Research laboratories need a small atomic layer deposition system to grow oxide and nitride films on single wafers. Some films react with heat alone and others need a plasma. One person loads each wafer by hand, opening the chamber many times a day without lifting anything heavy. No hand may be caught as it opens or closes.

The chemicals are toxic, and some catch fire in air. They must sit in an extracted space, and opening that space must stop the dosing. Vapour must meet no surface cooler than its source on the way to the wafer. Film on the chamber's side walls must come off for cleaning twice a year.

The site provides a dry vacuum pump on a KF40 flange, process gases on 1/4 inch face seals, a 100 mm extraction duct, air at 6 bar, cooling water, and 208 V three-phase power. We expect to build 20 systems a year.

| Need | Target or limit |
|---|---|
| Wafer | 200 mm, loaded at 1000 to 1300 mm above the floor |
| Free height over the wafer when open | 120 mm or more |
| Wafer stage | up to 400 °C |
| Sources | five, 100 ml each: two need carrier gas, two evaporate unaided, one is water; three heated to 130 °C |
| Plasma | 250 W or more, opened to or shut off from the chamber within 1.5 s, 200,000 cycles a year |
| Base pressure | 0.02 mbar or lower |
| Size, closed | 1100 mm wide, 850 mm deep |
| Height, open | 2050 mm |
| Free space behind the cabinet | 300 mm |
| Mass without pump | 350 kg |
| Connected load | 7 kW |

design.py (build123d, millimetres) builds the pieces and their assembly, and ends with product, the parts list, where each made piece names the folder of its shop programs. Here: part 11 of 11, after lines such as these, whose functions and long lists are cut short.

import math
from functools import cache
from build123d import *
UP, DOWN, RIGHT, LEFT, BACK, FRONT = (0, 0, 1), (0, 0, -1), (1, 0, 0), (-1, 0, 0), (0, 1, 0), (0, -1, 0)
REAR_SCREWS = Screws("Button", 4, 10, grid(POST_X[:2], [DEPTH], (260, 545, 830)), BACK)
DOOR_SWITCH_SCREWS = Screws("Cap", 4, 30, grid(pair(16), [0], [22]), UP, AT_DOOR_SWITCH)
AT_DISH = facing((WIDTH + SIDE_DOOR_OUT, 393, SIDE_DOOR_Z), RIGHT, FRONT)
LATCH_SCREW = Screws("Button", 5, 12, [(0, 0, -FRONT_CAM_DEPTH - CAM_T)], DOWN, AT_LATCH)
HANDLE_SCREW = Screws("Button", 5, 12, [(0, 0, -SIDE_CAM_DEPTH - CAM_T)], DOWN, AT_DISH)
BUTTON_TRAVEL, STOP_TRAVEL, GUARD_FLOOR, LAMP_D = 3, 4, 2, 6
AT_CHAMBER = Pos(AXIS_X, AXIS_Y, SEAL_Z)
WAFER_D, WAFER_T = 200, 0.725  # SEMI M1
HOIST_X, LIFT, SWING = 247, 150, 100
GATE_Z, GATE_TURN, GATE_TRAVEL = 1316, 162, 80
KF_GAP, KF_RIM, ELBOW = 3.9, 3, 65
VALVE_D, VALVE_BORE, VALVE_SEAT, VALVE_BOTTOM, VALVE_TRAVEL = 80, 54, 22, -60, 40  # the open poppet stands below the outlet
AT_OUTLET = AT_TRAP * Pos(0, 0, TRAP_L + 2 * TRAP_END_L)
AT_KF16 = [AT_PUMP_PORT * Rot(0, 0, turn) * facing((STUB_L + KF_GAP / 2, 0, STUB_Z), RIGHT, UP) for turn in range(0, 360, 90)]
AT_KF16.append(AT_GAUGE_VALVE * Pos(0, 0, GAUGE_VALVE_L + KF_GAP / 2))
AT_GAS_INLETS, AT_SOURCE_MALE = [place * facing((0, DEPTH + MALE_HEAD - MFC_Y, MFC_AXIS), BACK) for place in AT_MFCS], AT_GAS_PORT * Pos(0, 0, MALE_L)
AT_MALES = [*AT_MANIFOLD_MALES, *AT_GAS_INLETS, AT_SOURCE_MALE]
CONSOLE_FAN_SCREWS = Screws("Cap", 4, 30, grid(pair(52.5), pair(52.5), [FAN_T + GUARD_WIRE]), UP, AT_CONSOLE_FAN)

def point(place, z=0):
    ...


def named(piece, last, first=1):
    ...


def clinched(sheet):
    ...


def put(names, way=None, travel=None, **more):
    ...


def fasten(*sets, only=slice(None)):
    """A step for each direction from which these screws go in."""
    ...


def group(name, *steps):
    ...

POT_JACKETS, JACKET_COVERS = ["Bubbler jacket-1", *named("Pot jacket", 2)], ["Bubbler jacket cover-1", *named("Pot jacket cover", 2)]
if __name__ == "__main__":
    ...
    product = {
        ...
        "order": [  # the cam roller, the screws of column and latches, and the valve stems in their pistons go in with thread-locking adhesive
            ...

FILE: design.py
            group("handle", put(["Handle dish-1", "Handle bar-1"]), put("Handle cam-1", LEFT, 20), *fasten(HANDLE_SCREW)),
            put("@handle", turn={"at": point(AT_DISH), "axis": RIGHT, "angle": 90}, path=[[25, 0, 0], [0, 0, 23], [30, 0, 0]]),
            put("Door switch-1", RIGHT, 50), *fasten(DOOR_SWITCH_SCREWS),
            group("front door", put("Front door-1"), put("Door stud-1", RIGHT, 10), put([*named("Hinge eye", 2), "Earth stud-5"], BACK, 40), put("Earth nut-5", BACK, 40),
                  put(["Latch body-1", "Latch knob-1"], FRONT, 50), put("Panel nut-9", BACK, 50),
                  put("Latch cam-1", BACK, 10), *fasten(LATCH_SCREW)),
            put("@front door", path=[[0, 0, 8.5], [-20, 0, 0], [0, -70, 0]]),
            group("rear panel", put("Rear panel-1"), put("Earth stud-8", FRONT, 20), put(clinched("Rear panel-1"), BACK, 10), put("Earth nut-8", FRONT, 20),
                  put("Console fan-1", FRONT, 20), put("Console fan guard-1", FRONT, 20), *fasten(CONSOLE_FAN_SCREWS)),
            put("@rear panel", path=[[0, 10, 0], [0, 0, -16], [0, 80, 0]]), *fasten(REAR_SCREWS),
            put(named("Spare key", 3), FRONT, 90), put(named("Key ring", 3), in_place="opened"),
        ],
        "show": [
            {"move": {"left button": -BUTTON_TRAVEL, "right button": -BUTTON_TRAVEL}, "seconds": 0.3},
            {"move": {"lift": LIFT}, "seconds": 5},
            {"move": {"hoist selector": -90}, "seconds": 0.5},
            {"move": {"lift": 0}, "seconds": 5},
            {"move": {"left button": 0, "right button": 0, "isolation valve": VALVE_TRAVEL}, "seconds": 1},
            {"move": {"gate": GATE_TRAVEL, "load capacitor": 360, "tune capacitor": 540}, "seconds": 1},
            {"move": {"gate": 0, "side latch": 90, "front latch": 90}, "seconds": 1},
            {"move": {"rear leaf": 110, "front door": 95}, "seconds": 1},
            {"move": {"front leaf": 110}, "seconds": 1},
        ],
        "spec": {
            "grams": 280000,
            "volts": 208, "watts": 5490, "wafer": WAFER_D, "range_c": [25, 400], "bake_c": 150, "mbar": 0.013, "bar": 6,
            "hot": {"Stage element-1": 400, **dict.fromkeys([*named("Cartridge heater", 4), "Valve jacket-1"], 150), "Pump line jacket-1": 80,
                    **dict.fromkeys([*POT_JACKETS, "Manifold heater-1", "Foot jacket-1", *named("Riser jacket", 2)], 200)},
            "flows": [*[{"of": "argon", "bar": 0.001, "in": point(riser, -10), "out": point(AT_OUTLET, -5), "bore": 4,
                         "open": {"isolation valve": VALVE_TRAVEL}, "shut": {"isolation valve": 0}} for riser in AT_MALES[:2]],
                      {"of": "oxygen", "bar": 0.001, "in": point(AT_SOURCE_MALE, -10), "out": point(AT_CHAMBER, 30), "bore": 4, "open": {"gate": GATE_TRAVEL}, "shut": {"gate": 0}}],
            "vacuum": ["Lower chamber-1", "Lid-1", "Lid spool-1", "Gate body-1", "Plasma tube-1", "Tube cap-1", "Pump spool-1", "Valve body-1", "Trap shell-1"],
            "wetted": ["Manifold-1", "Water block-1", *named("Riser", 2), *named("Pot", 5)], "meets": ["O2 plasma", "NH3", "H2", "ozone", "trimethylaluminium"],
            "mates": [["Trap end-2", "KF40 flange", point(AT_OUTLET), BACK],
                      ["Gauge stub-4", "KF16 flange", point(AT_KF16[3], -KF_GAP / 2), FRONT],
                      *[[f"Face seal body-{k + 1}", "face seal 1/4 male", point(AT_MALES[k]), BACK] for k in (5, 6, 7, 8)]],
        },
    }
